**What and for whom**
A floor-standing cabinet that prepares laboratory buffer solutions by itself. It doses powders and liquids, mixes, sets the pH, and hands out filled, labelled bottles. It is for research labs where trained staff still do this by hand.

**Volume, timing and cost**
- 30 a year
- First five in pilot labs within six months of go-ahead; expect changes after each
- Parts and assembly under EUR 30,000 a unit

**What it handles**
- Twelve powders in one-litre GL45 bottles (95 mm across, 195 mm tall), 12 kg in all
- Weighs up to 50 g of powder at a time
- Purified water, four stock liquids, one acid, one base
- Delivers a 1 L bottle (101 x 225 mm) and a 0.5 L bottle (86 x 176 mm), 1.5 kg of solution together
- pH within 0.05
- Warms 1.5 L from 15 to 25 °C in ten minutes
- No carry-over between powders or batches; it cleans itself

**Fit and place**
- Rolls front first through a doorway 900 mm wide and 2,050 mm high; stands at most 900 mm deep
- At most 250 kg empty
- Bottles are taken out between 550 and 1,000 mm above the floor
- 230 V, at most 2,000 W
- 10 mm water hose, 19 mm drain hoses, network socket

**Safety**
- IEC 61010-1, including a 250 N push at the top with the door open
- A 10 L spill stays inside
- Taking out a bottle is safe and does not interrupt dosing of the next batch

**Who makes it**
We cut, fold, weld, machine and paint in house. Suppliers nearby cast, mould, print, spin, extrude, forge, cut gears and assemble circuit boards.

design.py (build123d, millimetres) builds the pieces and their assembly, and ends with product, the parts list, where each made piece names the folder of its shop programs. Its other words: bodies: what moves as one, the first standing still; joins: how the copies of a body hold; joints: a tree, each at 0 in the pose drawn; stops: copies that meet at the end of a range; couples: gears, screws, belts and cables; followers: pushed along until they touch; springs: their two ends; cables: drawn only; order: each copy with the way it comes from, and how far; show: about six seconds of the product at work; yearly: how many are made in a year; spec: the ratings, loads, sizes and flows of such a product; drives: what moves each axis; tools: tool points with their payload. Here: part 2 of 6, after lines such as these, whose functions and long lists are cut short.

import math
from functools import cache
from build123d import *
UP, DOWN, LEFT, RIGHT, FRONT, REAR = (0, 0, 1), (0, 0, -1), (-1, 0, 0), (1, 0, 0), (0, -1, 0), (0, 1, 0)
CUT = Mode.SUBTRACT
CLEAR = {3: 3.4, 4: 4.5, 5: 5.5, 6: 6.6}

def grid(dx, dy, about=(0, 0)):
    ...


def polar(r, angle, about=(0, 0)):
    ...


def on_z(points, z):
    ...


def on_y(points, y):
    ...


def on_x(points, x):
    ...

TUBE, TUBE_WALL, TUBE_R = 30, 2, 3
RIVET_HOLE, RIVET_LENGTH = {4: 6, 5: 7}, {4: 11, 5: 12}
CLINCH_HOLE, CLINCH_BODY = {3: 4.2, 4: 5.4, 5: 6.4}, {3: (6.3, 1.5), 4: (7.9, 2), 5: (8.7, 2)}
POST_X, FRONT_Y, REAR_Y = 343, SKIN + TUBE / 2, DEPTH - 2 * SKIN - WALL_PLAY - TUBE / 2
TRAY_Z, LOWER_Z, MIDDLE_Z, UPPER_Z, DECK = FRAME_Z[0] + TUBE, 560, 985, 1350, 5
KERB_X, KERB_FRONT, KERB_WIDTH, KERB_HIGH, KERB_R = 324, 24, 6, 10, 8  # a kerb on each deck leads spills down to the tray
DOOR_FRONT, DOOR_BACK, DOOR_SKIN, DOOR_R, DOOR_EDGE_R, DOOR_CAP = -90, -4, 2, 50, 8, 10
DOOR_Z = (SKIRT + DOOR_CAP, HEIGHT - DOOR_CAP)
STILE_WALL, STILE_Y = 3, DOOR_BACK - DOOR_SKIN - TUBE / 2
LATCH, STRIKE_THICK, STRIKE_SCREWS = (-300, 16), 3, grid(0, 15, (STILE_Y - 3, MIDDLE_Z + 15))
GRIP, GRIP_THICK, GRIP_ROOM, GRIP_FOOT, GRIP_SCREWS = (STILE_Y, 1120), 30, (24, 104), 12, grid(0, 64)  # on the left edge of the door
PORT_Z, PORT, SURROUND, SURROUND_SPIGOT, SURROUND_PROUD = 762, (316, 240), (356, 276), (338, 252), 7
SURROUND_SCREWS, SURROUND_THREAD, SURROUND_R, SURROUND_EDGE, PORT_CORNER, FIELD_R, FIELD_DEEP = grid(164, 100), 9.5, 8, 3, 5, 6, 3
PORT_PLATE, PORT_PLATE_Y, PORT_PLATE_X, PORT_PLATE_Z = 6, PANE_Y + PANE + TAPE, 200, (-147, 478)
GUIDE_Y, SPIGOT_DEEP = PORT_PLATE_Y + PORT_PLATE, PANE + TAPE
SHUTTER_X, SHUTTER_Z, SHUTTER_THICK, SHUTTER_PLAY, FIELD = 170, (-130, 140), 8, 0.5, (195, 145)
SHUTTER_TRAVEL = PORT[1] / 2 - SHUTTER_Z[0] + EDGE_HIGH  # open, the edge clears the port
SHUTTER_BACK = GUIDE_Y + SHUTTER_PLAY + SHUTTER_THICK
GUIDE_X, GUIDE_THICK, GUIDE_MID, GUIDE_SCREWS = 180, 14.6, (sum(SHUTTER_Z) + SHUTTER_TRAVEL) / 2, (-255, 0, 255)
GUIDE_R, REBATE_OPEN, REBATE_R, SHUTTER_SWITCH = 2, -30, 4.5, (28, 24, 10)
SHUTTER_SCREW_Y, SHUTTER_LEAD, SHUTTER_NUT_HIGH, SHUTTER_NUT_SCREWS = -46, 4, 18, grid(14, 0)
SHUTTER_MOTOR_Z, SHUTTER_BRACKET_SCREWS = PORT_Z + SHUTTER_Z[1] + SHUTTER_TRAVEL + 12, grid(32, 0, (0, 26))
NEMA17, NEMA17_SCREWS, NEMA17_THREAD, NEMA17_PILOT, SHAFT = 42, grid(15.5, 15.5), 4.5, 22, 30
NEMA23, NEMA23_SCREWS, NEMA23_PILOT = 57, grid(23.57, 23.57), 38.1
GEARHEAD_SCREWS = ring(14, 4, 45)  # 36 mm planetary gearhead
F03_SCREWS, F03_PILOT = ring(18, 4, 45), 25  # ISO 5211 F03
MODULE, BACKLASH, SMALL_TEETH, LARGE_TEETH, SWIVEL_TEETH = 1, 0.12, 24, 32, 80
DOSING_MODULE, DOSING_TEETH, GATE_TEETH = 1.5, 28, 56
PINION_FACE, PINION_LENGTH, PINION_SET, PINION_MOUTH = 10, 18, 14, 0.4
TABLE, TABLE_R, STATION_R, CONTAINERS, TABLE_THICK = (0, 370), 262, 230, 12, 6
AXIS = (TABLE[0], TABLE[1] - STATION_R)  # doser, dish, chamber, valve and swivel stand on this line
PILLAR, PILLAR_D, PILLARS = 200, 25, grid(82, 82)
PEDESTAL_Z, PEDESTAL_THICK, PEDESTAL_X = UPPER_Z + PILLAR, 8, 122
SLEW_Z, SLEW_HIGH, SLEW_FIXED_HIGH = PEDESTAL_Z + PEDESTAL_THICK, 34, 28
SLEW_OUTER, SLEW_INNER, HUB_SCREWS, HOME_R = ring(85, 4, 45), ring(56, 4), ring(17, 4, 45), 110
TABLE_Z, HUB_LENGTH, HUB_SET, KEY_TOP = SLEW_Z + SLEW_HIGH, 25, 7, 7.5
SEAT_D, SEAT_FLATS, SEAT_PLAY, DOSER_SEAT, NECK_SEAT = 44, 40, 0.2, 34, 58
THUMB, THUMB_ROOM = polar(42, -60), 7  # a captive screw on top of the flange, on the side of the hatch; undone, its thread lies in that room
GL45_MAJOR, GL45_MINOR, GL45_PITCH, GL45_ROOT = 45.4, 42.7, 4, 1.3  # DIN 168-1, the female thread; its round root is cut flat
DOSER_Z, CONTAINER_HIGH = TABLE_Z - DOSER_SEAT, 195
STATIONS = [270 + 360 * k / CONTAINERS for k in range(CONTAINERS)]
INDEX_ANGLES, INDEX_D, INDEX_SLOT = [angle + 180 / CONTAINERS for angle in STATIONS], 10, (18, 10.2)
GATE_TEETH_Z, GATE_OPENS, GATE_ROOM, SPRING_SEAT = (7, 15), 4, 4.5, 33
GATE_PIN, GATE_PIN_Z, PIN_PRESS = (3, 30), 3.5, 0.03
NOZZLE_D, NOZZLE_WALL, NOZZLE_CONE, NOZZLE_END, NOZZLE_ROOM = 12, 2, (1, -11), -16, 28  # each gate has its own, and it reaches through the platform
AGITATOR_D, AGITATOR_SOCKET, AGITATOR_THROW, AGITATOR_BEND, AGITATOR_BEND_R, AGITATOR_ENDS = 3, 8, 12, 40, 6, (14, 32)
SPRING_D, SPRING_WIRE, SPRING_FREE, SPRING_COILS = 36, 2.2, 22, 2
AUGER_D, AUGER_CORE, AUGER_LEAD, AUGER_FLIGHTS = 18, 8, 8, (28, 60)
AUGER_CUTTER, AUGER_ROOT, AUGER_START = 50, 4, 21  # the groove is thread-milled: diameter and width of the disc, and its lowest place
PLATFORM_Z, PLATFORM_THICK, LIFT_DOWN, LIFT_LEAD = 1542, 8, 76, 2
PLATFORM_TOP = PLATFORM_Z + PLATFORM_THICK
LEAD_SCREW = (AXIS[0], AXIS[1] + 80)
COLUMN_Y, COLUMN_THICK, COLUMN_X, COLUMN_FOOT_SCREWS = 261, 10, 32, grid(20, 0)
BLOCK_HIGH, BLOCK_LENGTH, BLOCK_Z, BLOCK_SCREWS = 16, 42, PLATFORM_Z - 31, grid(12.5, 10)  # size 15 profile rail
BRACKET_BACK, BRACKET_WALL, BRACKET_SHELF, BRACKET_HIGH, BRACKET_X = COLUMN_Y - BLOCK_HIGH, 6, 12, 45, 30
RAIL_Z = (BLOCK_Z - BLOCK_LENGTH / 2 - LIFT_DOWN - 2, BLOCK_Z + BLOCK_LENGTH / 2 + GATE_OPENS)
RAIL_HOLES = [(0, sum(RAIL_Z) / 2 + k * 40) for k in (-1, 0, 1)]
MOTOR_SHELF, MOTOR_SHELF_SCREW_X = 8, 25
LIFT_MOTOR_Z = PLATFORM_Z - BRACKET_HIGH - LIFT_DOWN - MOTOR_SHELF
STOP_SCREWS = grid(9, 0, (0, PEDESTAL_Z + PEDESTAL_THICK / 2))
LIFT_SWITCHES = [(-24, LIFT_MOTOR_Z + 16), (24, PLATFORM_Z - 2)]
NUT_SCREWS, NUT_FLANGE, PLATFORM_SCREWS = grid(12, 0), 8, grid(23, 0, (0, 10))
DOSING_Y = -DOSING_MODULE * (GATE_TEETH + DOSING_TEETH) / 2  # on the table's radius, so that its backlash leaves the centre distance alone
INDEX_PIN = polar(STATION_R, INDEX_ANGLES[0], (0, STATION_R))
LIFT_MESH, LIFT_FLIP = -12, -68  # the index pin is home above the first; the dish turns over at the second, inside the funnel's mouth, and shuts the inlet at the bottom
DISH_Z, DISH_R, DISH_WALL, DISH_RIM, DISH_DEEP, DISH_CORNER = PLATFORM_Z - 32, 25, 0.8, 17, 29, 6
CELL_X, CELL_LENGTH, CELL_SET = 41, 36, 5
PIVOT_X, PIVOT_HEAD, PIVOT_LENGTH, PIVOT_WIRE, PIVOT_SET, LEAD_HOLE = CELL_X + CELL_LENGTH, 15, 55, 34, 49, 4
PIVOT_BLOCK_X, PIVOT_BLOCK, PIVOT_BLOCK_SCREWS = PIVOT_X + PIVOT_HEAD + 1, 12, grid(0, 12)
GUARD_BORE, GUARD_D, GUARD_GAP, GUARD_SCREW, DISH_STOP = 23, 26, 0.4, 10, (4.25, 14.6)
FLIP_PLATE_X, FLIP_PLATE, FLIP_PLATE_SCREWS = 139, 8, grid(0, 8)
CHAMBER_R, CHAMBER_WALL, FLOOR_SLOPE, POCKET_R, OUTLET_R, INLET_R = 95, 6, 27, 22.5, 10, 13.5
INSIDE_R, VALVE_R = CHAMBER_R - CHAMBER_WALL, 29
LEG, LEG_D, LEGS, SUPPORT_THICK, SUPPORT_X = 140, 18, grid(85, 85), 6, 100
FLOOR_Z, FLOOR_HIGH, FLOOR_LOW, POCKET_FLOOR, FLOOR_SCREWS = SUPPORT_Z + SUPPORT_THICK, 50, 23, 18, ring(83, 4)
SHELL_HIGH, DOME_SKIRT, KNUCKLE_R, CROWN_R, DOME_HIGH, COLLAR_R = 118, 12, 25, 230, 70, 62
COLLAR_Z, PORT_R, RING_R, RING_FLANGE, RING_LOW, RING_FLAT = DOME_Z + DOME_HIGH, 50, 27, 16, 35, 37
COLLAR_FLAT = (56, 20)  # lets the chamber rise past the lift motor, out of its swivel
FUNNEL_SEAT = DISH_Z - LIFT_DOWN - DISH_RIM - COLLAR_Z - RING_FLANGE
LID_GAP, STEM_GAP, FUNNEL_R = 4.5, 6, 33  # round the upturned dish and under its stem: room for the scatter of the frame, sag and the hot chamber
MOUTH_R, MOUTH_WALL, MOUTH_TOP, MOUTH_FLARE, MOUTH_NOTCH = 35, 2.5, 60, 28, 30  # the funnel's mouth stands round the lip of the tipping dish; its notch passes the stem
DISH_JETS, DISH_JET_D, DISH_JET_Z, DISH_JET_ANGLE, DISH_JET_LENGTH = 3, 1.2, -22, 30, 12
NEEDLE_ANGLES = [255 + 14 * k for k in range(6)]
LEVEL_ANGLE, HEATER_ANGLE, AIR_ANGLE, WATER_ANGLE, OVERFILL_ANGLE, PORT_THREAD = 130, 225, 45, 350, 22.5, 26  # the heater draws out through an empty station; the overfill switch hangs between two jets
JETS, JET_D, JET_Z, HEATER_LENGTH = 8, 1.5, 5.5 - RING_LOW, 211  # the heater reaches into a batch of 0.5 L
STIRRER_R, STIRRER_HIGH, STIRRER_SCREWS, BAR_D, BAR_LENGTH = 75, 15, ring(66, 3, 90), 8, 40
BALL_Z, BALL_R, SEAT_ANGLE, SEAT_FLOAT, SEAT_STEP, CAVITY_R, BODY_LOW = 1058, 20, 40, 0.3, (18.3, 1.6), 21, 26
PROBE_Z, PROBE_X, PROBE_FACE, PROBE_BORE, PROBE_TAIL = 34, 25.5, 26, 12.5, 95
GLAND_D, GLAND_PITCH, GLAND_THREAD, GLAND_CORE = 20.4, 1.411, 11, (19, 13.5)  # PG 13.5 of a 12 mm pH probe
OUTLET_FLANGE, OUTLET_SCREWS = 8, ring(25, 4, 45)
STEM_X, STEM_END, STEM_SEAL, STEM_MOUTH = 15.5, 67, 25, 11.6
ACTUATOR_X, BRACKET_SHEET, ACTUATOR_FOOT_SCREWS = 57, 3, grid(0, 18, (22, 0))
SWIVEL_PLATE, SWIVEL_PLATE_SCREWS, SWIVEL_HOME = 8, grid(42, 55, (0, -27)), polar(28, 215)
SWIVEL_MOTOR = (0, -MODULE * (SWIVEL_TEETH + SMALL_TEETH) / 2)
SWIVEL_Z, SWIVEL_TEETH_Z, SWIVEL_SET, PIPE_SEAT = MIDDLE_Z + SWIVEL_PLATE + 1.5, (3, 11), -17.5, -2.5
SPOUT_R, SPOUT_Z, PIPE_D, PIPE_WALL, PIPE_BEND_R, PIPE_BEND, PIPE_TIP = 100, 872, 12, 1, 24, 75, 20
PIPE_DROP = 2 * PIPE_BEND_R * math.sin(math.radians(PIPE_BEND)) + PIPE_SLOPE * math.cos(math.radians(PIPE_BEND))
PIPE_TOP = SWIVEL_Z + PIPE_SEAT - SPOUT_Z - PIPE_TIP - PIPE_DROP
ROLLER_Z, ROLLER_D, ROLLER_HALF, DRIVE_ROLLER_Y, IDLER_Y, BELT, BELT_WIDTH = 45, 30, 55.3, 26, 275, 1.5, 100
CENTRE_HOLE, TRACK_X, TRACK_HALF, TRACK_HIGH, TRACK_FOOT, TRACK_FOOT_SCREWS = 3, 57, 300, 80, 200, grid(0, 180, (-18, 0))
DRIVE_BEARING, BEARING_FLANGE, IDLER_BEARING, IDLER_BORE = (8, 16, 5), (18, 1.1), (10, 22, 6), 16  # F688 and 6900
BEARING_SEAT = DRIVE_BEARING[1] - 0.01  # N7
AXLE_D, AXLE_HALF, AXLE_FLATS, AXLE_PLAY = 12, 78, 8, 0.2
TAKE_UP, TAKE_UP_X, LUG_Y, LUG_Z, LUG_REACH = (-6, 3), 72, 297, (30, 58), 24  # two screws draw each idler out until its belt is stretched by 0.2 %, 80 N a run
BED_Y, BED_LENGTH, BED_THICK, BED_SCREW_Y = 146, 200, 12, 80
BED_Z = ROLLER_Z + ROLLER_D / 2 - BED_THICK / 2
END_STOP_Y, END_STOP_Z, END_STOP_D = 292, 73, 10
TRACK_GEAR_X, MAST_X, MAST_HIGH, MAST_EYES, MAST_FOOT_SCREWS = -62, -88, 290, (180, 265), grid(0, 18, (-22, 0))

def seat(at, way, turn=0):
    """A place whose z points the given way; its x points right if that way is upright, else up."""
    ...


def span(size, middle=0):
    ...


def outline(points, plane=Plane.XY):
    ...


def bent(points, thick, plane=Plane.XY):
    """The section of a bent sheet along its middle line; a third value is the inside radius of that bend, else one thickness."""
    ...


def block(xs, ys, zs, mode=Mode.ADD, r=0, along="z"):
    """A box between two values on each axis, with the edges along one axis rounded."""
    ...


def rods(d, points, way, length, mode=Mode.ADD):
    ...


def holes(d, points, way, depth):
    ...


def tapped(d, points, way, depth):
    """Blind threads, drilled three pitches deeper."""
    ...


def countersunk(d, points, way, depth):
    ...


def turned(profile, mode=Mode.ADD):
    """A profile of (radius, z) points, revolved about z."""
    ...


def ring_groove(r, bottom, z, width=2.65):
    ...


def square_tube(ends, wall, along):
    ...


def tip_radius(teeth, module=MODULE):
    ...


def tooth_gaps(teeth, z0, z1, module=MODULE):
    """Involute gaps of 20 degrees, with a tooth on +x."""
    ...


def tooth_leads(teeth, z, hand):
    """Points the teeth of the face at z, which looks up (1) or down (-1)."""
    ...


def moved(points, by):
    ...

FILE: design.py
def make_latch_stile():
    with BuildPart() as p:
        square_tube((0, DOOR_Z[1] - DOOR_Z[0]), STILE_WALL, "z")
        for points, x, way in ((STRIKE_SCREWS, TUBE / 2, LEFT), (moved(GRIP_SCREWS, GRIP), -TUBE / 2, RIGHT)):
            holes(RIVET_HOLE[4], on_x(moved(points, (-STILE_Y, -DOOR_Z[0])), x), way, STILE_WALL)
    return p.part


STRIKE_X, STRIKE_Y = TUBE / 2 - POST_X, DOOR_BACK - 4


def make_door_strike():
    m = STRIKE_THICK / 2
    with BuildPart() as p:
        extrude(bent([(m, STILE_Y - 13), (m, STRIKE_Y - m), (44, STRIKE_Y - m)], STRIKE_THICK, Plane.XY.offset(MIDDLE_Z - 10)), 50, dir=UP)
        holes(CLEAR[4], on_x(STRIKE_SCREWS, 0), RIGHT, STRIKE_THICK)
    return p.part


def make_port_surround():
    """Lies on z = 0, the face of the pane; its spigot reaches through the glass."""
    with BuildPart() as p:
        block(span(SURROUND[0]), span(SURROUND[1]), (0, SURROUND_PROUD), r=SURROUND_R)
        fillet(p.edges().group_by(Axis.Z)[-1], SURROUND_EDGE)
        block(span(SURROUND_SPIGOT[0]), span(SURROUND_SPIGOT[1]), (-SPIGOT_DEEP, 0), r=SURROUND_R)
        block(span(PORT[0]), span(PORT[1]), (-SPIGOT_DEEP, SURROUND_PROUD), CUT, r=PORT_CORNER)
        fillet(p.faces().sort_by(Axis.Z)[-1].inner_wires()[0].edges(), SURROUND_EDGE)
        tapped(4, on_z(SURROUND_SCREWS, -SPIGOT_DEEP), UP, SURROUND_THREAD)
    return p.part


SHUTTER_GUIDE_SCREWS = [(x, GUIDE_MID + z) for x in (-GUIDE_X, GUIDE_X) for z in GUIDE_SCREWS]
SHUTTER_MOUNT = moved(SHUTTER_BRACKET_SCREWS, (0, SHUTTER_MOTOR_Z - PORT_Z))
SHUTTER_NUT_Z = SHUTTER_Z[1] - SHUTTER_NUT_HIGH / 2


def make_port_plate():  # bonded behind the pane
    with BuildPart() as p:
        block((-PORT_PLATE_X, PORT_PLATE_X), (0, PORT_PLATE), PORT_PLATE_Z, r=10, along="y")
        block(span(PORT[0]), (0, PORT_PLATE), span(PORT[1]), CUT, r=PORT_CORNER, along="y")
        block(span(280), (0, PORT_PLATE), (170, 390), CUT, r=20, along="y")
        countersunk(4, on_y(SURROUND_SCREWS, PORT_PLATE), FRONT, PORT_PLATE)
        holes(4, on_y(SHUTTER_GUIDE_SCREWS + SHUTTER_MOUNT, 0), REAR, PORT_PLATE)
    return p.part


def make_shutter():
    """Its face is z = 0, about the middle of the port."""
    with BuildPart() as p:
        block((-SHUTTER_X, SHUTTER_X), SHUTTER_Z, (-SHUTTER_THICK, 0), r=5)
        block(span(FIELD[0]), span(FIELD[1]), (-FIELD_DEEP, 0), CUT, r=FIELD_R)
        holes(4, on_z(moved(SHUTTER_NUT_SCREWS, (0, SHUTTER_NUT_Z)), 0), DOWN, SHUTTER_THICK)
    return p.part


GUIDE_RUN = SHUTTER_Z[1] - SHUTTER_Z[0] + SHUTTER_TRAVEL


@cache
def make_shutter_guide():  # the ends of the rebate stop the shutter
    with BuildPart() as p:
        block((-18, 10), span(GUIDE_RUN + 20), (-GUIDE_THICK, 0), r=GUIDE_R)
        block((REBATE_OPEN, SHUTTER_X + SHUTTER_PLAY - GUIDE_X), span(GUIDE_RUN), (-SHUTTER_THICK - 2 * SHUTTER_PLAY, 0), CUT, r=REBATE_R)
        holes(CLEAR[4], [(0, y, 0) for y in GUIDE_SCREWS], DOWN, GUIDE_THICK)
    return p.part


def make_shutter_nut():  # sold with the lead screw
    back = SHUTTER_BACK - SHUTTER_SCREW_Y
    with BuildPart() as p:
        block(span(42), (back, back + 30), span(SHUTTER_NUT_HIGH), r=2)
        holes(8, [(0, 0, SHUTTER_NUT_HIGH / 2)], DOWN, SHUTTER_NUT_HIGH)  # Tr8 x 4 (P2), two starts
        holes(CLEAR[4], on_y(SHUTTER_NUT_SCREWS, back), REAR, 30)
    return p.part


def motor_face(at, way, depth):
    """Pilot and screw holes of a NEMA 17 motor."""
    holes(NEMA17_PILOT + 0.3, [at], way, depth)
    holes(CLEAR[3], [(seat(at, way) * Pos(u, v)).position for u, v in NEMA17_SCREWS], way, depth)


def make_shutter_bracket():
    wall = GUIDE_Y - SHUTTER_SCREW_Y
    with BuildPart() as p:
        extrude(bent([(wall + 1, 38), (wall + 1, -1), (23, -1)], 2, Plane.YZ), 42, both=True)
        motor_face((0, 0, 0), DOWN, 2)
        holes(CLEAR[4], on_y(SHUTTER_BRACKET_SCREWS, wall), REAR, 2)
    return p.part


# ================================================================ turntable and dosers
def post_profile(d, length):
    return [(0, 0), (d / 2, 0, -0.5), (d / 2, length, -0.5), (0, length)]


def spacer(d, length, thread):
    turned(post_profile(d, length))
    tapped(thread, [(0, 0, 0)], UP, 2.5 * thread)
    tapped(thread, [(0, 0, length)], DOWN, 2.5 * thread)


@cache
def make_pillar():
    with BuildPart() as p:
        spacer(PILLAR_D, PILLAR, 6)
    return p.part


def make_pedestal_plate():
    front = COLUMN_Y + COLUMN_THICK - TABLE[1]
    with BuildPart() as p:
        block((-PEDESTAL_X, PEDESTAL_X), (front, -front), (0, PEDESTAL_THICK), r=12)
        holes(NEMA23_PILOT + 0.3, [(0, 0, 0)], UP, PEDESTAL_THICK)
        holes(CLEAR[5], on_z(NEMA23_SCREWS, 0), UP, PEDESTAL_THICK)
        holes(CLEAR[6], on_z(PILLARS, 0), UP, PEDESTAL_THICK)
        holes(5, on_z(SLEW_OUTER, 0), UP, PEDESTAL_THICK)
        holes(8, [(-HOME_R, 0, 0)], UP, PEDESTAL_THICK)  # M8 x 1 for the home switch
        tapped(4, on_y(moved(STOP_SCREWS, (0, -PEDESTAL_Z)), front), REAR, 11)
    return p.part


HUB = [(6, 0, -0.5), (23, 0, -0.5), (23, HUB_LENGTH, -0.5), (9.98, HUB_LENGTH), (9.98, HUB_LENGTH + 4, -0.5), (6, HUB_LENGTH + 4, -0.3)]
KEY_WIDTH, KEYWAY_TOP = 4, 7.8  # DIN 6885, 4 x 4 on a shaft of 12


def make_turntable_hub():
    with BuildPart() as p:
        turned(HUB)
        block((0, KEYWAY_TOP), span(KEY_WIDTH), (0, HUB_LENGTH + 4), CUT)
        tapped(5, on_z(HUB_SCREWS, HUB_LENGTH), DOWN, 12)
        holes(5, [(0, 0, HUB_SET)], LEFT, 23)
    return p.part


def doser_slot():
    """A doser slides in from the rim on its flats, until its neck meets the end."""
    r, half, mouth = (SEAT_D + SEAT_PLAY) / 2, (SEAT_FLATS + SEAT_PLAY) / 2, TABLE_R - STATION_R
    heel = -math.sqrt(r * r - half * half)
    rim = [(heel, half), (mouth - 8, half), (mouth + 4, half + 4), (mouth + 4, -half - 4), (mouth - 8, -half), (heel, -half)]
    return Face(Wire([*[Edge.make_line(a, b) for a, b in zip(rim, rim[1:])], Edge.make_three_point_arc(rim[-1], (-r, 0), rim[0])]))


def make_turntable_plate():
    with BuildPart() as p:
        with BuildSketch():
            Circle(TABLE_R)
            with PolarLocations(STATION_R, CONTAINERS, STATIONS[0]):
                add(doser_slot(), mode=CUT)
            with PolarLocations(STATION_R, CONTAINERS, INDEX_ANGLES[0]):
                SlotOverall(*INDEX_SLOT, mode=CUT)  # the index pin sets the table's angle only
            with PolarLocations(148, 6, 30):
                Circle(24, mode=CUT)
        extrude(amount=TABLE_THICK)
        holes(20, [(0, 0, 0)], UP, TABLE_THICK)
        holes(CLEAR[5], on_z(HUB_SCREWS + SLEW_INNER, 0), UP, TABLE_THICK)
        holes(4, [(Rot(0, 0, angle) * Pos(STATION_R + THUMB[0], THUMB[1])).position for angle in STATIONS], UP, TABLE_THICK)
        holes(10, [(-HOME_R, 0, 0)], UP, TABLE_THICK)  # home flag
    return p.part


BARREL_D, BARREL_END, THROAT_D, THROAT_Z = 18.5, 18.95, 12, 17  # drilled; the plug shuts on the upper edge of the throat, and below it the powder falls free
DOSER_FLANGE, DOSER_ENDS = (DOSER_SEAT + TABLE_THICK, DOSER_SEAT + TABLE_THICK + 10), (11, NECK_SEAT + 22)
DOSER_HOUSING = [  # bearing of the gate, spring seat, flange, GL45 socket and its relief, hopper cone, barrel, throat
    (THROAT_D / 2, DOSER_ENDS[0]), (11.9, DOSER_ENDS[0], -0.5), (11.9, SPRING_SEAT), (SEAT_D / 2, SPRING_SEAT, -0.5), (SEAT_D / 2, DOSER_FLANGE[0]),
    (48, DOSER_FLANGE[0], -0.5), (48, DOSER_FLANGE[1], -0.5), (29, DOSER_FLANGE[1]), (29, DOSER_ENDS[1], -0.5), (GL45_MINOR / 2, DOSER_ENDS[1]), (GL45_MINOR / 2, NECK_SEAT + 8),
    (23, NECK_SEAT + 8), (23, NECK_SEAT), (17, NECK_SEAT), (BARREL_D / 2, NECK_SEAT - 12), (BARREL_D / 2, BARREL_END), (THROAT_D / 2, THROAT_Z),
]


GL45_START = NECK_SEAT + 6  # where the groove crosses +x


def gl45_turn(major, crest):
    """One turn of a ridge with flanks of 60 degrees, that starts on +x at z = 0."""
    depth = 1.8
    foot = crest / 2 + depth * math.tan(math.radians(30))
    section = outline([(major / 2 - depth, -foot), (major / 2, -crest / 2), (major / 2, crest / 2), (major / 2 - depth, foot)], Plane.XZ)
    return Solid.sweep(section, Wire(Edge.make_helix(GL45_PITCH, GL45_PITCH, major / 2)), is_frenet=True)


@cache
def make_doser_housing():
    with BuildPart() as p:
        turned(DOSER_HOUSING)
        for z in range(GL45_START, DOSER_ENDS[1] + 1, GL45_PITCH):
            add(Pos(0, 0, z) * gl45_turn(GL45_MAJOR, GL45_ROOT), mode=CUT)
        for hand in (1, -1):
            block(span(SEAT_D), (hand * SEAT_FLATS / 2, hand * SEAT_D), (SPRING_SEAT, DOSER_FLANGE[0]), CUT)
        holes(CLEAR[4], [(*THUMB, DOSER_FLANGE[0])], UP, THUMB_ROOM)
        holes(4, [(*THUMB, DOSER_FLANGE[0])], UP, DOSER_FLANGE[1] - DOSER_FLANGE[0])  # this thread keeps the screw captive
    return p.part


GATE_TOP, GATE_TIP, GATE_BORE, GATE_HUB = SPRING_SEAT - GATE_ROOM, tip_radius(GATE_TEETH, DOSING_MODULE), 24, 32
NOZZLE_R = NOZZLE_D / 2 + NOZZLE_WALL
GATE = [  # nozzle, hub, teeth, sleeve, cone
    (NOZZLE_D / 2, NOZZLE_END), (NOZZLE_R, NOZZLE_END, -0.5), (NOZZLE_R, NOZZLE_CONE[1]), (13.5, 0), (GATE_HUB / 2, 0, -0.5), (GATE_HUB / 2, GATE_TEETH_Z[0]), (GATE_TIP, GATE_TEETH_Z[0], -0.8),
    (GATE_TIP, GATE_TEETH_Z[1]), (15, GATE_TEETH_Z[1]), (15, GATE_TOP, -0.5), (GATE_BORE / 2, GATE_TOP, -0.5), (GATE_BORE / 2, NOZZLE_CONE[0]), (NOZZLE_D / 2, NOZZLE_CONE[1]),
]


@cache
def make_gate_gear():  # its nozzle gathers the powder, which so touches nothing shared before the dish; a cross pin drives the screw, and is pushed out for cleaning
    with BuildPart() as p:
        turned(GATE)
        tooth_gaps(GATE_TEETH, *GATE_TEETH_Z, DOSING_MODULE)
        tooth_leads(GATE_TEETH, GATE_TEETH_Z[0], -1)
        holes(GATE_PIN[0] - PIN_PRESS, [(-GATE_HUB / 2, 0, GATE_PIN_Z)], RIGHT, GATE_HUB)
    return p.part


AUGER = [  # stem, plug, relief, flights
    (0, 0), (3, 0, -0.4), (3, THROAT_Z - 3), (7, THROAT_Z + 1), (7, THROAT_Z + 2), (3.7, THROAT_Z + 2),
    (3.7, AUGER_FLIGHTS[0]), (AUGER_D / 2, AUGER_FLIGHTS[0], -2), (AUGER_D / 2, AUGER_FLIGHTS[1], -2), (0, AUGER_FLIGHTS[1]),
]
AGITATOR_HOLE, AGITATOR_Z = AGITATOR_D + 0.1, AUGER_FLIGHTS[1] - AGITATOR_SOCKET


AUGER_ORBIT = (AUGER_CORE + AUGER_CUTTER) / 2


def auger_groove():
    """The section that a disc leaves as it circles down the helix: it widens from the root outward."""
    flank = []
    for step in range(9):
        r = AUGER_CORE / 2 + ((AUGER_D - AUGER_CORE) / 2 + 1) * (step / 8) ** 2
        angle = math.acos(min((AUGER_ORBIT**2 + r**2 - (AUGER_CUTTER / 2) ** 2) / (2 * AUGER_ORBIT * r), 1))
        flank.append((r, AUGER_LEAD * angle / math.tau))
    low, high = [Vector(r, 0, -wider) for r, wider in flank], [Vector(r, 0, AUGER_ROOT + wider) for r, wider in flank]
    return Face(Wire([Edge.make_spline(low), Edge.make_line(low[-1], high[-1]), Edge.make_spline(high[::-1]), Edge.make_line(high[0], low[0])]))


@cache
def make_dosing_screw():
    one_turn = Solid.sweep(auger_groove(), Wire(Edge.make_helix(AUGER_LEAD, AUGER_LEAD, AUGER_CORE / 2)), is_frenet=True)
    with BuildPart() as p:
        turned(AUGER)
        for z in range(AUGER_START, AUGER_FLIGHTS[1], AUGER_LEAD):
            add(Pos(0, 0, z) * one_turn, mode=CUT)
        turned([(0, AGITATOR_Z - 0.3 * AGITATOR_HOLE), (AGITATOR_HOLE / 2, AGITATOR_Z), (AGITATOR_HOLE / 2, AUGER_FLIGHTS[1]), (0, AUGER_FLIGHTS[1])], CUT)
        holes(GATE_PIN[0], [(-AUGER_CORE / 2, 0, GATE_PIN_Z)], RIGHT, AUGER_CORE)
    return p.part


AGITATOR_SLOPE = (AGITATOR_THROW - 2 * AGITATOR_BEND_R * (1 - math.cos(math.radians(AGITATOR_BEND)))) / math.sin(math.radians(AGITATOR_BEND))


@cache
def make_agitator():  # a cranked wire that sweeps the neck of the container, so that no arch forms there
    lead = AGITATOR_BEND_R * math.tan(math.radians(AGITATOR_BEND / 2))
    low = AGITATOR_ENDS[0] + lead
    high = low + AGITATOR_THROW / math.tan(math.radians(AGITATOR_BEND))
    with BuildPart() as p:
        with BuildLine(Plane.XZ):
            FilletPolyline((0, 0), (0, low), (AGITATOR_THROW, high), (AGITATOR_THROW, high + lead + AGITATOR_ENDS[1]), radius=AGITATOR_BEND_R)
        with BuildSketch():
            Circle(AGITATOR_D / 2)
        sweep()
    return p.part


@cache
def make_gate_spring():
    with BuildPart() as p:
        rods(SPRING_D, [(0, 0, 0)], UP, SPRING_SEAT - GATE_TEETH_Z[1])
        holes(SPRING_D - 2 * SPRING_WIRE, [(0, 0, 0)], UP, SPRING_SEAT - GATE_TEETH_Z[1])
    return p.part


def pinion_profile(teeth, bore, hub, module=MODULE):
    tip = tip_radius(teeth, module)
    return [(bore / 2, 0, -PINION_MOUTH), (tip, 0, -0.5), (tip, PINION_FACE, -0.8), (hub / 2, PINION_FACE), (hub / 2, PINION_LENGTH, -0.5), (bore / 2, PINION_LENGTH)]


SMALL_PINION, LARGE_PINION = pinion_profile(SMALL_TEETH, 5, 16), pinion_profile(LARGE_TEETH, 8, 18)
DOSING_PINION = pinion_profile(DOSING_TEETH, 8, 18, DOSING_MODULE)


def pinion(profile, teeth, module=MODULE):
    turned(profile)
    tooth_gaps(teeth, 0, PINION_FACE, module)
    holes(3, [(0, 0, PINION_SET)], RIGHT, 10)


@cache
def make_small_pinion():
    with BuildPart() as p:
        pinion(SMALL_PINION, SMALL_TEETH)
    return p.part


@cache
def make_large_pinion():
    with BuildPart() as p:
        pinion(LARGE_PINION, LARGE_TEETH)
    return p.part


def make_dosing_pinion():
    with BuildPart() as p:
        pinion(DOSING_PINION, DOSING_TEETH, DOSING_MODULE)
        tooth_leads(DOSING_TEETH, PINION_FACE, 1)
    return p.part


# ================================================================ lift and scale
MOTOR_SHELF_SCREWS = grid(MOTOR_SHELF_SCREW_X, 0, (0, LIFT_MOTOR_Z + MOTOR_SHELF / 2))


def make_lift_column():
    level = lambda points: on_y(moved(points, (0, -UPPER_Z)), 0)
    with BuildPart() as p:
        block((-COLUMN_X, COLUMN_X), (0, COLUMN_THICK), (0, SLEW_Z + 3 - UPPER_Z), r=1, along="y")
        holes(3, level(RAIL_HOLES), REAR, COLUMN_THICK)
        holes(CLEAR[4], level(MOTOR_SHELF_SCREWS + STOP_SCREWS), REAR, COLUMN_THICK)
        holes(8, level(LIFT_SWITCHES), REAR, COLUMN_THICK)  # M8 x 1 for the limit switches
        tapped(5, on_z(moved(COLUMN_FOOT_SCREWS, (0, COLUMN_THICK / 2)), 0), UP, 13)
    return p.part


def make_motor_shelf():  # also the lower stop
    back = COLUMN_Y - LEAD_SCREW[1]
    with BuildPart() as p:
        block((-COLUMN_X, COLUMN_X), (-22, back), (0, MOTOR_SHELF), r=1)
        block(span(35), (BRACKET_BACK - 1.5 - LEAD_SCREW[1], back + 5), (0, MOTOR_SHELF), CUT, r=1)
        motor_face((0, 0, 0), UP, MOTOR_SHELF)
        tapped(4, on_y(grid(MOTOR_SHELF_SCREW_X, 0, (0, MOTOR_SHELF / 2)), back), FRONT, 12)
    return p.part


STOP_THICK = 12


def make_lift_stop():
    with BuildPart() as p:
        block(span(32), (-STOP_THICK, 0), (0, SLEW_Z + 3 - RAIL_Z[1]), r=1, along="y")
        holes(CLEAR[4], on_y(moved(STOP_SCREWS, (0, -RAIL_Z[1])), 0), FRONT, STOP_THICK)
    return p.part


BRACKET_Y = BRACKET_BACK - LEAD_SCREW[1]
LIFT_BRACKET = [(-18, 0), (-18, -BRACKET_SHELF), (BRACKET_Y - BRACKET_WALL, -BRACKET_SHELF), (BRACKET_Y - BRACKET_WALL, -BRACKET_HIGH), (BRACKET_Y, -BRACKET_HIGH), (BRACKET_Y, 0)]


def make_lift_bracket():
    with BuildPart() as p:
        extrude(outline(LIFT_BRACKET, Plane.YZ), BRACKET_X, both=True)
        holes(16, [(0, 0, 0)], DOWN, BRACKET_SHELF)
        holes(4, on_z(NUT_SCREWS + PLATFORM_SCREWS, 0), DOWN, BRACKET_SHELF)
        holes(CLEAR[3], on_y(moved(BLOCK_SCREWS, (0, BLOCK_Z - PLATFORM_Z)), BRACKET_Y), FRONT, BRACKET_WALL)
    return p.part


LIFT_NUT = [(5, -NUT_FLANGE), (16, -NUT_FLANGE, -0.4), (16, 0, -0.4), (7.95, 0), (7.95, 11, -0.5), (5, 11)]  # Tr10 x 2, sold with the lead screw


def make_lift_nut():
    with BuildPart() as p:
        turned(LIFT_NUT)
        holes(CLEAR[4], on_z(NUT_SCREWS, 0), DOWN, NUT_FLANGE)
    return p.part


HANGER_SCREWS = moved(PIVOT_BLOCK_SCREWS, (PIVOT_BLOCK_X + PIVOT_BLOCK / 2, 0)) + moved(FLIP_PLATE_SCREWS, (FLIP_PLATE_X + FLIP_PLATE / 2, 0))

def make_platform():
    screw, end = (0, LEAD_SCREW[1] - AXIS[1]), FLIP_PLATE_X + FLIP_PLATE + 5
    back, x = screw[1] + BRACKET_Y - 1, BRACKET_X
    with BuildPart() as p:
        plan = [(-22, DOSING_Y - 22, 6), (22, DOSING_Y - 22, 6), (22, -22, 12), (end, -22, 6), (end, 22, 6), (x, 22, 12), (x, back, 3), (-x, back, 3), (-x, 40, 12), (-22, 22, 12)]
        extrude(outline(plan), PLATFORM_THICK, dir=UP)
        holes(INDEX_D, [(*INDEX_PIN, 0)], UP, PLATFORM_THICK)
        holes(LIFTER_SEAT, [(0, 0, 0)], UP, PLATFORM_THICK)
        holes(NOZZLE_ROOM, [(*polar(STATION_R, STATIONS[1], (0, STATION_R)), 0)], UP, PLATFORM_THICK)  # passes the nozzle of the next doser
        holes(20.3, [(0, DOSING_Y, 0)], UP, PLATFORM_THICK)
        holes(CLEAR[3], on_z(moved(GEARHEAD_SCREWS, (0, DOSING_Y)), 0), UP, PLATFORM_THICK)
        holes(13, [(*screw, 0)], UP, PLATFORM_THICK)
        holes(CLEAR[4], on_z(moved(PLATFORM_SCREWS, screw) + HANGER_SCREWS, 0), UP, PLATFORM_THICK)
    return p.part


LIFTER_HIGH, LIFTER_SEAT, LIFTER_RIM, LIFTER_LEDGE = DOSER_Z + GATE_TEETH_Z[0] - PLATFORM_TOP, 32, (19, 22), (14, 3)
LIFTER = [  # bonded spigot, rim, ledge
    (LIFTER_LEDGE[0], -PLATFORM_THICK), (LIFTER_SEAT / 2 - 0.1, -PLATFORM_THICK, -0.5), (LIFTER_SEAT / 2 - 0.1, 0), (LIFTER_RIM[1], 0), (LIFTER_RIM[1], LIFTER_HIGH, -0.5),
    (LIFTER_RIM[0], LIFTER_HIGH, -0.5), (LIFTER_RIM[0], LIFTER_LEDGE[1]), LIFTER_LEDGE,
]


def make_lifter_ring():  # lifts the gate by its web, well outside the nozzle; what wears off there stays on the ledge
    with BuildPart() as p:
        turned(LIFTER)
    return p.part


INDEX_HOME = TABLE_Z - PLATFORM_TOP - LIFT_MESH
INDEX = [  # pressed end, shoulder, guide and taper; the taper draws in a table that stands up to 3 mm off
    (0, -PLATFORM_THICK), (INDEX_D / 2 + 0.015, -PLATFORM_THICK, -0.5), (INDEX_D / 2 + 0.015, 0), (7, 0), (7, 36, -0.5), (INDEX_D / 2, 36), (INDEX_D / 2, INDEX_HOME), (2, INDEX_HOME + 10), (0, INDEX_HOME + 10),
]


def make_index_pin():  # sets the turntable to the platform before the teeth meet
    with BuildPart() as p:
        turned(INDEX)
    return p.part


def make_pivot_block():
    top = PLATFORM_Z - DISH_Z
    with BuildPart() as p:
        block((0, PIVOT_BLOCK), span(36), (-14, top), r=1, along="x")
        holes(14, [(0, 0, 0)], RIGHT, PIVOT_BLOCK)
        holes(3 - PIN_PRESS, [(0, *DISH_STOP)], RIGHT, PIVOT_BLOCK)  # the stop at which the dish lies level
        tapped(4, on_z(moved(PIVOT_BLOCK_SCREWS, (PIVOT_BLOCK / 2, 0)), top), DOWN, 10)
    return p.part


def make_flip_plate():
    top = PLATFORM_Z - DISH_Z
    with BuildPart() as p:
        block((0, FLIP_PLATE), span(44), (-22, top), r=1, along="x")
        motor_face((0, 0, 0), RIGHT, FLIP_PLATE)
        tapped(4, on_z(moved(FLIP_PLATE_SCREWS, (FLIP_PLATE / 2, 0)), top), DOWN, 10)
    return p.part


PIVOT = [(3.1, 0), (GUARD_BORE / 2 - 0.025, 0, -0.5), (GUARD_BORE / 2 - 0.025, PIVOT_HEAD, -0.3), (5.975, PIVOT_HEAD), (5.975, PIVOT_LENGTH, -0.5), (2.5, PIVOT_LENGTH), (2.5, 25), (2.4, 25), (2.4, 12), (3.1, 12)]


def make_hollow_pivot():
    with BuildPart() as p:
        turned(PIVOT)
        holes(3, [(0, 0, CELL_SET), (0, 0, PIVOT_SET)], RIGHT, GUARD_BORE / 2)
        holes(3, [(0, 0, GUARD_SCREW)], FRONT, GUARD_BORE / 2)
        holes(LEAD_HOLE, [(0, 0, PIVOT_WIRE)], REAR, 10)  # the lead of the cell leaves here, and swings past its anchor
    return p.part


STEM_LENGTH, STEM_R, GUARD_EYE = CELL_X - DISH_R, 6, (-CELL_LENGTH - 2.5, -CELL_LENGTH - 0.5)
GUARD = [
    (STEM_R + GUARD_GAP, GUARD_EYE[0]), (GUARD_D / 2, GUARD_EYE[0], -0.5), (GUARD_D / 2, PIVOT_HEAD - 1), (GUARD_BORE / 2, PIVOT_HEAD - 1, -0.3), (GUARD_BORE / 2, GUARD_EYE[1]), (STEM_R + GUARD_GAP, GUARD_EYE[1]),
]


def make_cell_guard():  # its eye stands clear round the stem of the dish, and stops it every way at 1.3 times the cell's rating
    with BuildPart() as p:
        turned(GUARD)
        holes(CLEAR[3], [(0, 0, GUARD_SCREW)], FRONT, GUARD_D / 2)
    return p.part


DISH_STEM = [(0, 0), (STEM_R, 0), (STEM_R, STEM_LENGTH, -0.5), (3, STEM_LENGTH), (3, STEM_LENGTH - 12), (0, STEM_LENGTH - 13.8)]


def make_dish_stem():
    with BuildPart() as p:
        turned(DISH_STEM)
        holes(3, [(0, 0, STEM_LENGTH - CELL_SET)], RIGHT, 10)
    return p.part


def make_weighing_dish():
    inside = DISH_R - DISH_WALL
    with BuildPart() as p:
        turned([(0, 0), (DISH_R, 0, DISH_CORNER), (DISH_R, DISH_DEEP), (inside, DISH_DEEP), (inside, DISH_WALL, DISH_CORNER - DISH_WALL), (0, DISH_WALL)])
    return p.part


# ================================================================ mixing chamber
# Valve body, floor, shell and dome meet in like rings that are butt-welded through the wall by a heating plate, so that no crevice stays; beads and melt allowance are left off
CONE_TOP = 3 + (INSIDE_R - POCKET_R) * math.tan(math.radians(FLOOR_SLOPE))
CHAMBER_FLOOR = [
    (OUTLET_R, -FLOOR_LOW), (VALVE_R, -FLOOR_LOW), (VALVE_R, 0), (CHAMBER_R, 0, -0.5), (CHAMBER_R, FLOOR_HIGH),
    (INSIDE_R, FLOOR_HIGH), (INSIDE_R, CONE_TOP, 4), (POCKET_R, 3, 3), (POCKET_R, -POCKET_FLOOR, 3), (OUTLET_R, -POCKET_FLOOR),
]


def make_chamber_floor():
    with BuildPart() as p:
        turned(CHAMBER_FLOOR)
        tapped(5, on_z(FLOOR_SCREWS, 0), UP, 12)
    return p.part


CHAMBER_SHELL = [(INSIDE_R, 0), (CHAMBER_R, 0), (CHAMBER_R, SHELL_HIGH), (INSIDE_R, SHELL_HIGH)]


def make_chamber_shell():  # turned inside and out, to match floor and dome
    with BuildPart() as p:
        turned(CHAMBER_SHELL)
    return p.part


def dome_line(wall, inner_r):
    """Skirt, knuckle and crown of a dished head, in to a radius, as corners with their radii."""
    centre = INSIDE_R - KNUCKLE_R
    tilt = math.asin(centre / (CROWN_R - KNUCKLE_R))
    end, low = math.asin(inner_r / (CROWN_R + wall)), DOME_SKIRT - centre / math.tan(tilt)
    crown = lambda angle, r: (r * math.sin(angle), low + r * math.cos(angle))
    knuckle = (INSIDE_R + wall, DOME_SKIRT + (KNUCKLE_R + wall) * math.tan(math.pi / 4 - tilt / 2), KNUCKLE_R + wall)
    return [(INSIDE_R + wall, 0), knuckle, (*crown((tilt + end) / 2, (CROWN_R + wall) / math.cos((tilt - end) / 2)), CROWN_R + wall), crown(end, CROWN_R + wall)]


DOME = dome_line(CHAMBER_WALL, COLLAR_R) + [(COLLAR_R, DOME_HIGH, -0.5), (RING_R, DOME_HIGH, -0.5)] + dome_line(0, RING_R)[::-1]
DOME_PORTS = {6: NEEDLE_ANGLES, 10: [AIR_ANGLE, WATER_ANGLE], 12: [LEVEL_ANGLE, OVERFILL_ANGLE], 14: [HEATER_ANGLE]}  # threads, and where they stand


def make_chamber_dome():
    with BuildPart() as p:
        turned(DOME)
        block(span(2 * COLLAR_R), (COLLAR_FLAT[0], COLLAR_R), (DOME_HIGH - COLLAR_FLAT[1], DOME_HIGH), CUT)
        for d, angles in DOME_PORTS.items():
            holes(d, on_z([polar(PORT_R, a) for a in angles], DOME_HIGH), DOWN, PORT_THREAD + 14)
    return p.part


FUNNEL_NECK = INLET_R + 3
SPRAY_RING = [(FUNNEL_NECK + 0.05, -RING_LOW), (RING_R - 0.05, -RING_LOW, 3), (RING_R - 0.05, 0), (38, 0), (38, RING_FLANGE), (23, RING_FLANGE), (23, 3 - RING_LOW), (FUNNEL_NECK + 0.05, 3 - RING_LOW)]


def make_spray_ring():  # with the neck of the funnel it closes a ring channel
    with BuildPart() as p:
        turned(SPRAY_RING)
        block((-40, -RING_FLAT), span(30), (0, RING_FLANGE), CUT)  # sealing face of the fitting
        holes(10, [(-RING_FLAT, 0, RING_FLANGE / 2)], RIGHT, 16)
        for k in range(JETS):
            holes(JET_D, [(*polar(20, 360 * k / JETS), JET_Z)], (*polar(1, 360 * k / JETS), 0), 8)
    return p.part


LID_R, LID_TOP = DISH_R + LID_GAP, FUNNEL_SEAT + DISH_RIM - STEM_R - STEM_GAP
MOUTH_OUTSIDE, MOUTH_RISE = MOUTH_R + MOUTH_WALL, 1 / math.tan(math.radians(MOUTH_FLARE))
INLET_FUNNEL = [  # neck, flange, flared mouth, throat round the upturned dish, cone
    (INLET_R, -RING_FLANGE - RING_LOW), (FUNNEL_NECK, -RING_FLANGE - RING_LOW, -0.5), (FUNNEL_NECK, 0), (FUNNEL_R, 0), (FUNNEL_R, LID_TOP),
    (MOUTH_OUTSIDE, LID_TOP + (MOUTH_OUTSIDE - FUNNEL_R) * MOUTH_RISE), (MOUTH_OUTSIDE, MOUTH_TOP, -0.5), (MOUTH_R, MOUTH_TOP, -0.5), (MOUTH_R, LID_TOP + (MOUTH_R - LID_R) * MOUTH_RISE),
    (LID_R, LID_TOP), (LID_R, FUNNEL_SEAT - 5), (INLET_R, -3),
]


def dish_jets():
    """Where each jet starts, outside the neck, and the way it points."""
    lean = math.radians(DISH_JET_ANGLE)
    for angle in range(90, 450, 360 // DISH_JETS):
        way = Vector(*polar(-math.sin(lean), angle), math.cos(lean))
        yield Vector(*polar(FUNNEL_NECK, angle), DISH_JET_Z) - way * 3, tuple(way)


def make_inlet_funnel():  # the upturned dish is its lid; jets from the ring channel rinse the dish, and run back over the cone
    with BuildPart() as p:
        turned(INLET_FUNNEL)
        block((0, MOUTH_OUTSIDE + 1), span(MOUTH_NOTCH), (LID_TOP, MOUTH_TOP), CUT)
        for at, way in dish_jets():
            holes(DISH_JET_D, [at], way, DISH_JET_LENGTH)
    return p.part


def make_support_plate():
    with BuildPart() as p:
        block((-SUPPORT_X, SUPPORT_X), (-SUPPORT_X, SUPPORT_X), (0, SUPPORT_THICK), r=15)
        holes(2 * VALVE_R + 0.6, [(0, 0, 0)], UP, SUPPORT_THICK)
        holes(CLEAR[6], on_z(LEGS, 0), UP, SUPPORT_THICK)
        holes(CLEAR[5], on_z(FLOOR_SCREWS, 0), UP, SUPPORT_THICK)
        holes(4, on_z(STIRRER_SCREWS, 0), UP, SUPPORT_THICK)
    return p.part


@cache
def make_chamber_leg():
    with BuildPart() as p:
        spacer(LEG_D, LEG, 6)
    return p.part


NECK_TOP = FLOOR_Z - FLOOR_LOW - BALL_Z
VALVE_BODY = [
    (CAVITY_R, -BODY_LOW, -0.8), (VALVE_R, -BODY_LOW, -0.5), (VALVE_R, NECK_TOP), (OUTLET_R, NECK_TOP), (OUTLET_R, BALL_R), (CAVITY_R, BALL_R),
]


def make_valve_body():
    with BuildPart() as p:
        turned(VALVE_BODY)
        holes(10, [(0, 0, 0)], RIGHT, VALVE_R)  # stem
        with Locations(seat((VALVE_R, 0, 0), LEFT)):  # leads its O-ring in
            Cone(STEM_MOUTH / 2, 0, STEM_MOUTH / 2, align=(Align.CENTER, Align.CENTER, Align.MIN), mode=CUT)
        for hand in (1, -1):  # faces for the sealing rings of the probes
            holes(PROBE_FACE, [(hand * PROBE_X, 0, PROBE_Z)], (hand, 0, 0), VALVE_R)
        for d, depth in ((GLAND_D, GLAND_THREAD), GLAND_CORE, (PROBE_BORE, PROBE_X)):
            holes(d, [(PROBE_X, 0, PROBE_Z)], LEFT, depth)
        holes(8, [(0, 0, PROBE_Z)], LEFT, PROBE_X)  # M8 x 1 temperature probe
        tapped(4, on_z(OUTLET_SCREWS, -BODY_LOW), UP, 10)
    return p.part


def seat_cone(r):
    return BALL_R - BALL_R / math.cos(math.radians(SEAT_ANGLE)) + r * math.tan(math.radians(SEAT_ANGLE))


VALVE_SEAT = [  # it floats on an O-ring in its step, which presses it on the ball
    (OUTLET_R, SEAT_FLOAT), (SEAT_STEP[0], SEAT_FLOAT), SEAT_STEP, (CAVITY_R - 0.05, SEAT_STEP[1]), (CAVITY_R - 0.05, seat_cone(16), -0.4), (16, seat_cone(16)), (OUTLET_R, seat_cone(OUTLET_R)),
]


@cache
def make_valve_seat():
    with BuildPart() as p:
        turned(VALVE_SEAT)
    return p.part


OUTLET_SEALS, OUTLET_TIP, SWIVEL_GROOVE = (-17, 2.8), -25, 11.35  # the turning O-ring is squeezed by an eighth, and greased
VALVE_OUTLET = [
    (8, OUTLET_TIP), (13, OUTLET_TIP, -0.8), *ring_groove(13, SWIVEL_GROOVE, OUTLET_SEALS[0]), (13, -OUTLET_FLANGE), (VALVE_R, -OUTLET_FLANGE, -0.5), (VALVE_R, 0, -0.3), (CAVITY_R - 0.05, 0),
    *ring_groove(CAVITY_R - 0.05, 19.5, OUTLET_SEALS[1]), (CAVITY_R - 0.05, BODY_LOW - BALL_R, -0.3), (OUTLET_R, BODY_LOW - BALL_R), (8, -2),
]


def make_valve_outlet():
    with BuildPart() as p:
        turned(VALVE_OUTLET)
        holes(CLEAR[4], on_z(OUTLET_SCREWS, 0), DOWN, OUTLET_FLANGE)
    return p.part


TONGUE, TONGUE_END, SQUARE, SQUARE_LENGTH = 4.9, 20.5, 8.92, 11
VALVE_STEM = [(0, STEM_X), (4.96, STEM_X, -0.4), *ring_groove(4.96, 3.75, STEM_SEAL, 2), (4.96, VALVE_R + 0.3), (6, VALVE_R + 0.3), (6, STEM_END, -2), (0, STEM_END)]


def make_valve_stem():
    with BuildPart() as p:
        turned(VALVE_STEM)
        for hand in (1, -1):
            block(span(14), (hand * TONGUE / 2, hand * 7), (STEM_X, TONGUE_END), CUT)
            block(span(14), (hand * SQUARE / 2, hand * 7), (STEM_END - SQUARE_LENGTH, STEM_END), CUT)  # ISO 5211 square of 9
            block((hand * SQUARE / 2, hand * 7), span(14), (STEM_END - SQUARE_LENGTH, STEM_END), CUT)
    return p.part


def angle_bracket(high, foot, width):
    """An upright web behind x = 0 if the foot points to +x, or before it."""
    x = -math.copysign(BRACKET_SHEET / 2, foot)
    extrude(bent([(x, high), (x, BRACKET_SHEET / 2), (foot, BRACKET_SHEET / 2)], BRACKET_SHEET, Plane.XZ), width / 2, both=True)


def make_actuator_bracket():
    centre = (0, BALL_Z - MIDDLE_Z)
    with BuildPart() as p:
        angle_bracket(centre[1] + 24, 34, 56)
        holes(F03_PILOT + 0.3, on_x([centre], 0), LEFT, BRACKET_SHEET)
        holes(CLEAR[5], on_x(moved(F03_SCREWS, centre), 0), LEFT, BRACKET_SHEET)
        holes(CLINCH_HOLE[5], on_z(ACTUATOR_FOOT_SCREWS, 0), UP, BRACKET_SHEET)
    return p.part


def make_swivel_plate():
    with BuildPart() as p:
        block(span(100), (-90, 36), (0, SWIVEL_PLATE), r=8)
        holes(23, [(0, 0, 0)], UP, SWIVEL_PLATE)
        motor_face((*SWIVEL_MOTOR, 0), UP, SWIVEL_PLATE)
        holes(CLEAR[5], on_z(SWIVEL_PLATE_SCREWS, 0), UP, SWIVEL_PLATE)
        holes(8, [(*SWIVEL_HOME, 0)], UP, SWIVEL_PLATE)  # M8 x 1 for the home switch
    return p.part


SWIVEL_FLOOR = BALL_Z - BODY_LOW + OUTLET_TIP - 1.2 - SWIVEL_Z
SWIVEL = [  # socket of the pipe, journal, thrust face, teeth, socket of the outlet
    (PIPE_D / 2 + 0.05, -22.5), (9.975, -22.5, -0.8), (9.975, 0), (15, 0), (15, SWIVEL_TEETH_Z[0]), (tip_radius(SWIVEL_TEETH), SWIVEL_TEETH_Z[0], -0.5), (tip_radius(SWIVEL_TEETH), SWIVEL_TEETH_Z[1], -0.5),
    (17, SWIVEL_TEETH_Z[1]), (17, 25.5, -0.5), (13.1, 25.5, -1), (13.1, SWIVEL_FLOOR), (9, SWIVEL_FLOOR), (5, 6), (5, PIPE_SEAT), (PIPE_D / 2 + 0.05, PIPE_SEAT),
]


def make_swivel_gear():
    with BuildPart() as p:
        turned(SWIVEL)
        tooth_gaps(SWIVEL_TEETH, *SWIVEL_TEETH_Z)
        holes(4, [(0, 0, SWIVEL_SET)], RIGHT, 10)
        holes(8, [(*SWIVEL_HOME, SWIVEL_TEETH_Z[0])], UP, SWIVEL_TEETH_Z[1] - SWIVEL_TEETH_Z[0])  # home flag
    return p.part


def make_pivot_pipe():
    lead = PIPE_BEND_R * math.tan(math.radians(PIPE_BEND / 2))
    end = -PIPE_TOP - PIPE_DROP
    with BuildPart() as p:
        with BuildLine(Plane.YZ):
            FilletPolyline((0, 0), (0, -PIPE_TOP - lead), (SPOUT_R, end + lead), (SPOUT_R, end - PIPE_TIP), radius=PIPE_BEND_R)
        with BuildSketch():
            Circle(PIPE_D / 2)
            Circle(PIPE_D / 2 - PIPE_WALL, mode=CUT)
        sweep()
    return p.part


# ================================================================ bottle handling
ROLLERS_Y = (-IDLER_Y, -DRIVE_ROLLER_Y, DRIVE_ROLLER_Y, IDLER_Y)
BED_SCREWS = [(y, BED_Z) for middle in (-BED_Y, BED_Y) for y in span(2 * BED_SCREW_Y, middle)]
END_STOPS = [(y, END_STOP_Z) for y in (-END_STOP_Y, END_STOP_Y)]


@cache
def make_conveyor_side():  # stands above the belts, and guides the carrier; its ends bridge the kerb
    x, sheet, end = BRACKET_SHEET / 2, (0, BRACKET_SHEET), LUG_Y - 2 * BRACKET_SHEET
    with BuildPart() as p:
        extrude(bent([(x, TRACK_HIGH), (x, x), (-29, x)], BRACKET_SHEET, Plane.XZ), TRACK_FOOT, both=True)
        block(sheet, (-end, end), (KERB_HIGH + 4, TRACK_HIGH))
        block(sheet, (-TRACK_HALF, TRACK_HALF), (LUG_Z[1] + 4, TRACK_HIGH), r=2, along="x")
        for hand in (1, -1):  # lug and slot of the take-up
            extrude(bent([(x, hand * IDLER_Y), (x, hand * (LUG_Y - x)), (LUG_REACH, hand * (LUG_Y - x))], BRACKET_SHEET, Plane.XY.offset(LUG_Z[0])), LUG_Z[1] - LUG_Z[0], dir=UP)
            holes(CLEAR[4], [(TAKE_UP_X - TRACK_X, hand * LUG_Y, ROLLER_Z)], (0, -hand, 0), BRACKET_SHEET)
            ends = [hand * (IDLER_Y + shift + way * (IDLER_BEARING[0] + AXLE_PLAY) / 2) for shift, way in zip(TAKE_UP, (-1, 1))]
            block(sheet, ends, span(AXLE_FLATS + AXLE_PLAY, ROLLER_Z), CUT, r=1, along="x")
        holes(BEARING_SEAT, [(0, y, ROLLER_Z) for y in ROLLERS_Y[1:3]], RIGHT, BRACKET_SHEET)
        holes(CLEAR[5], on_x(BED_SCREWS + END_STOPS, 0), RIGHT, BRACKET_SHEET)
        holes(CLINCH_HOLE[5], on_z(TRACK_FOOT_SCREWS, 0), UP, BRACKET_SHEET)
    return p.part


@cache
def make_belt_bed():
    with BuildPart() as p:
        block((-TRACK_X, TRACK_X), span(BED_LENGTH), span(BED_THICK), r=1)
        for x, way in ((-TRACK_X, RIGHT), (TRACK_X, LEFT)):
            tapped(5, on_x(grid(BED_SCREW_Y, 0), x), way, 12)
    return p.part


RIM_R = ROLLER_D / 2 + BELT  # two rims, level with the belt, keep it on track
BARREL = [(RIM_R, -ROLLER_HALF, -0.5), *ring_groove(RIM_R, ROLLER_D / 2, 0, BELT_WIDTH + 1), (RIM_R, ROLLER_HALF, -0.5)]
ROLLER_END, ROLLER_FLAT, FLAT_LENGTH = PINION_LENGTH - TRACK_GEAR_X, 3.5, 9
BEARING_X, JOURNAL_R, JOURNAL_END, COLLAR, IDLER_SHOULDER = TRACK_X - BEARING_FLANGE[1], DRIVE_BEARING[0] / 2 + 0.003, 61.5, 5.2, ROLLER_HALF - IDLER_BEARING[2]
DRIVE_ROLLER = [  # centre hole, journal, collar for the inner ring, barrel, collar, journal, seat of the pinion
    (0, CENTRE_HOLE / 2 - JOURNAL_END), (CENTRE_HOLE / 2, -JOURNAL_END), (JOURNAL_R, -JOURNAL_END, -0.5), (JOURNAL_R, 0.1 - BEARING_X), (COLLAR, 0.1 - BEARING_X), (COLLAR, -ROLLER_HALF), *BARREL,
    (COLLAR, ROLLER_HALF), (COLLAR, BEARING_X - 0.1), (JOURNAL_R, BEARING_X - 0.1), (JOURNAL_R, JOURNAL_END - 0.5), (3.975, JOURNAL_END), (3.975, ROLLER_END, -0.5), (0, ROLLER_END),
]
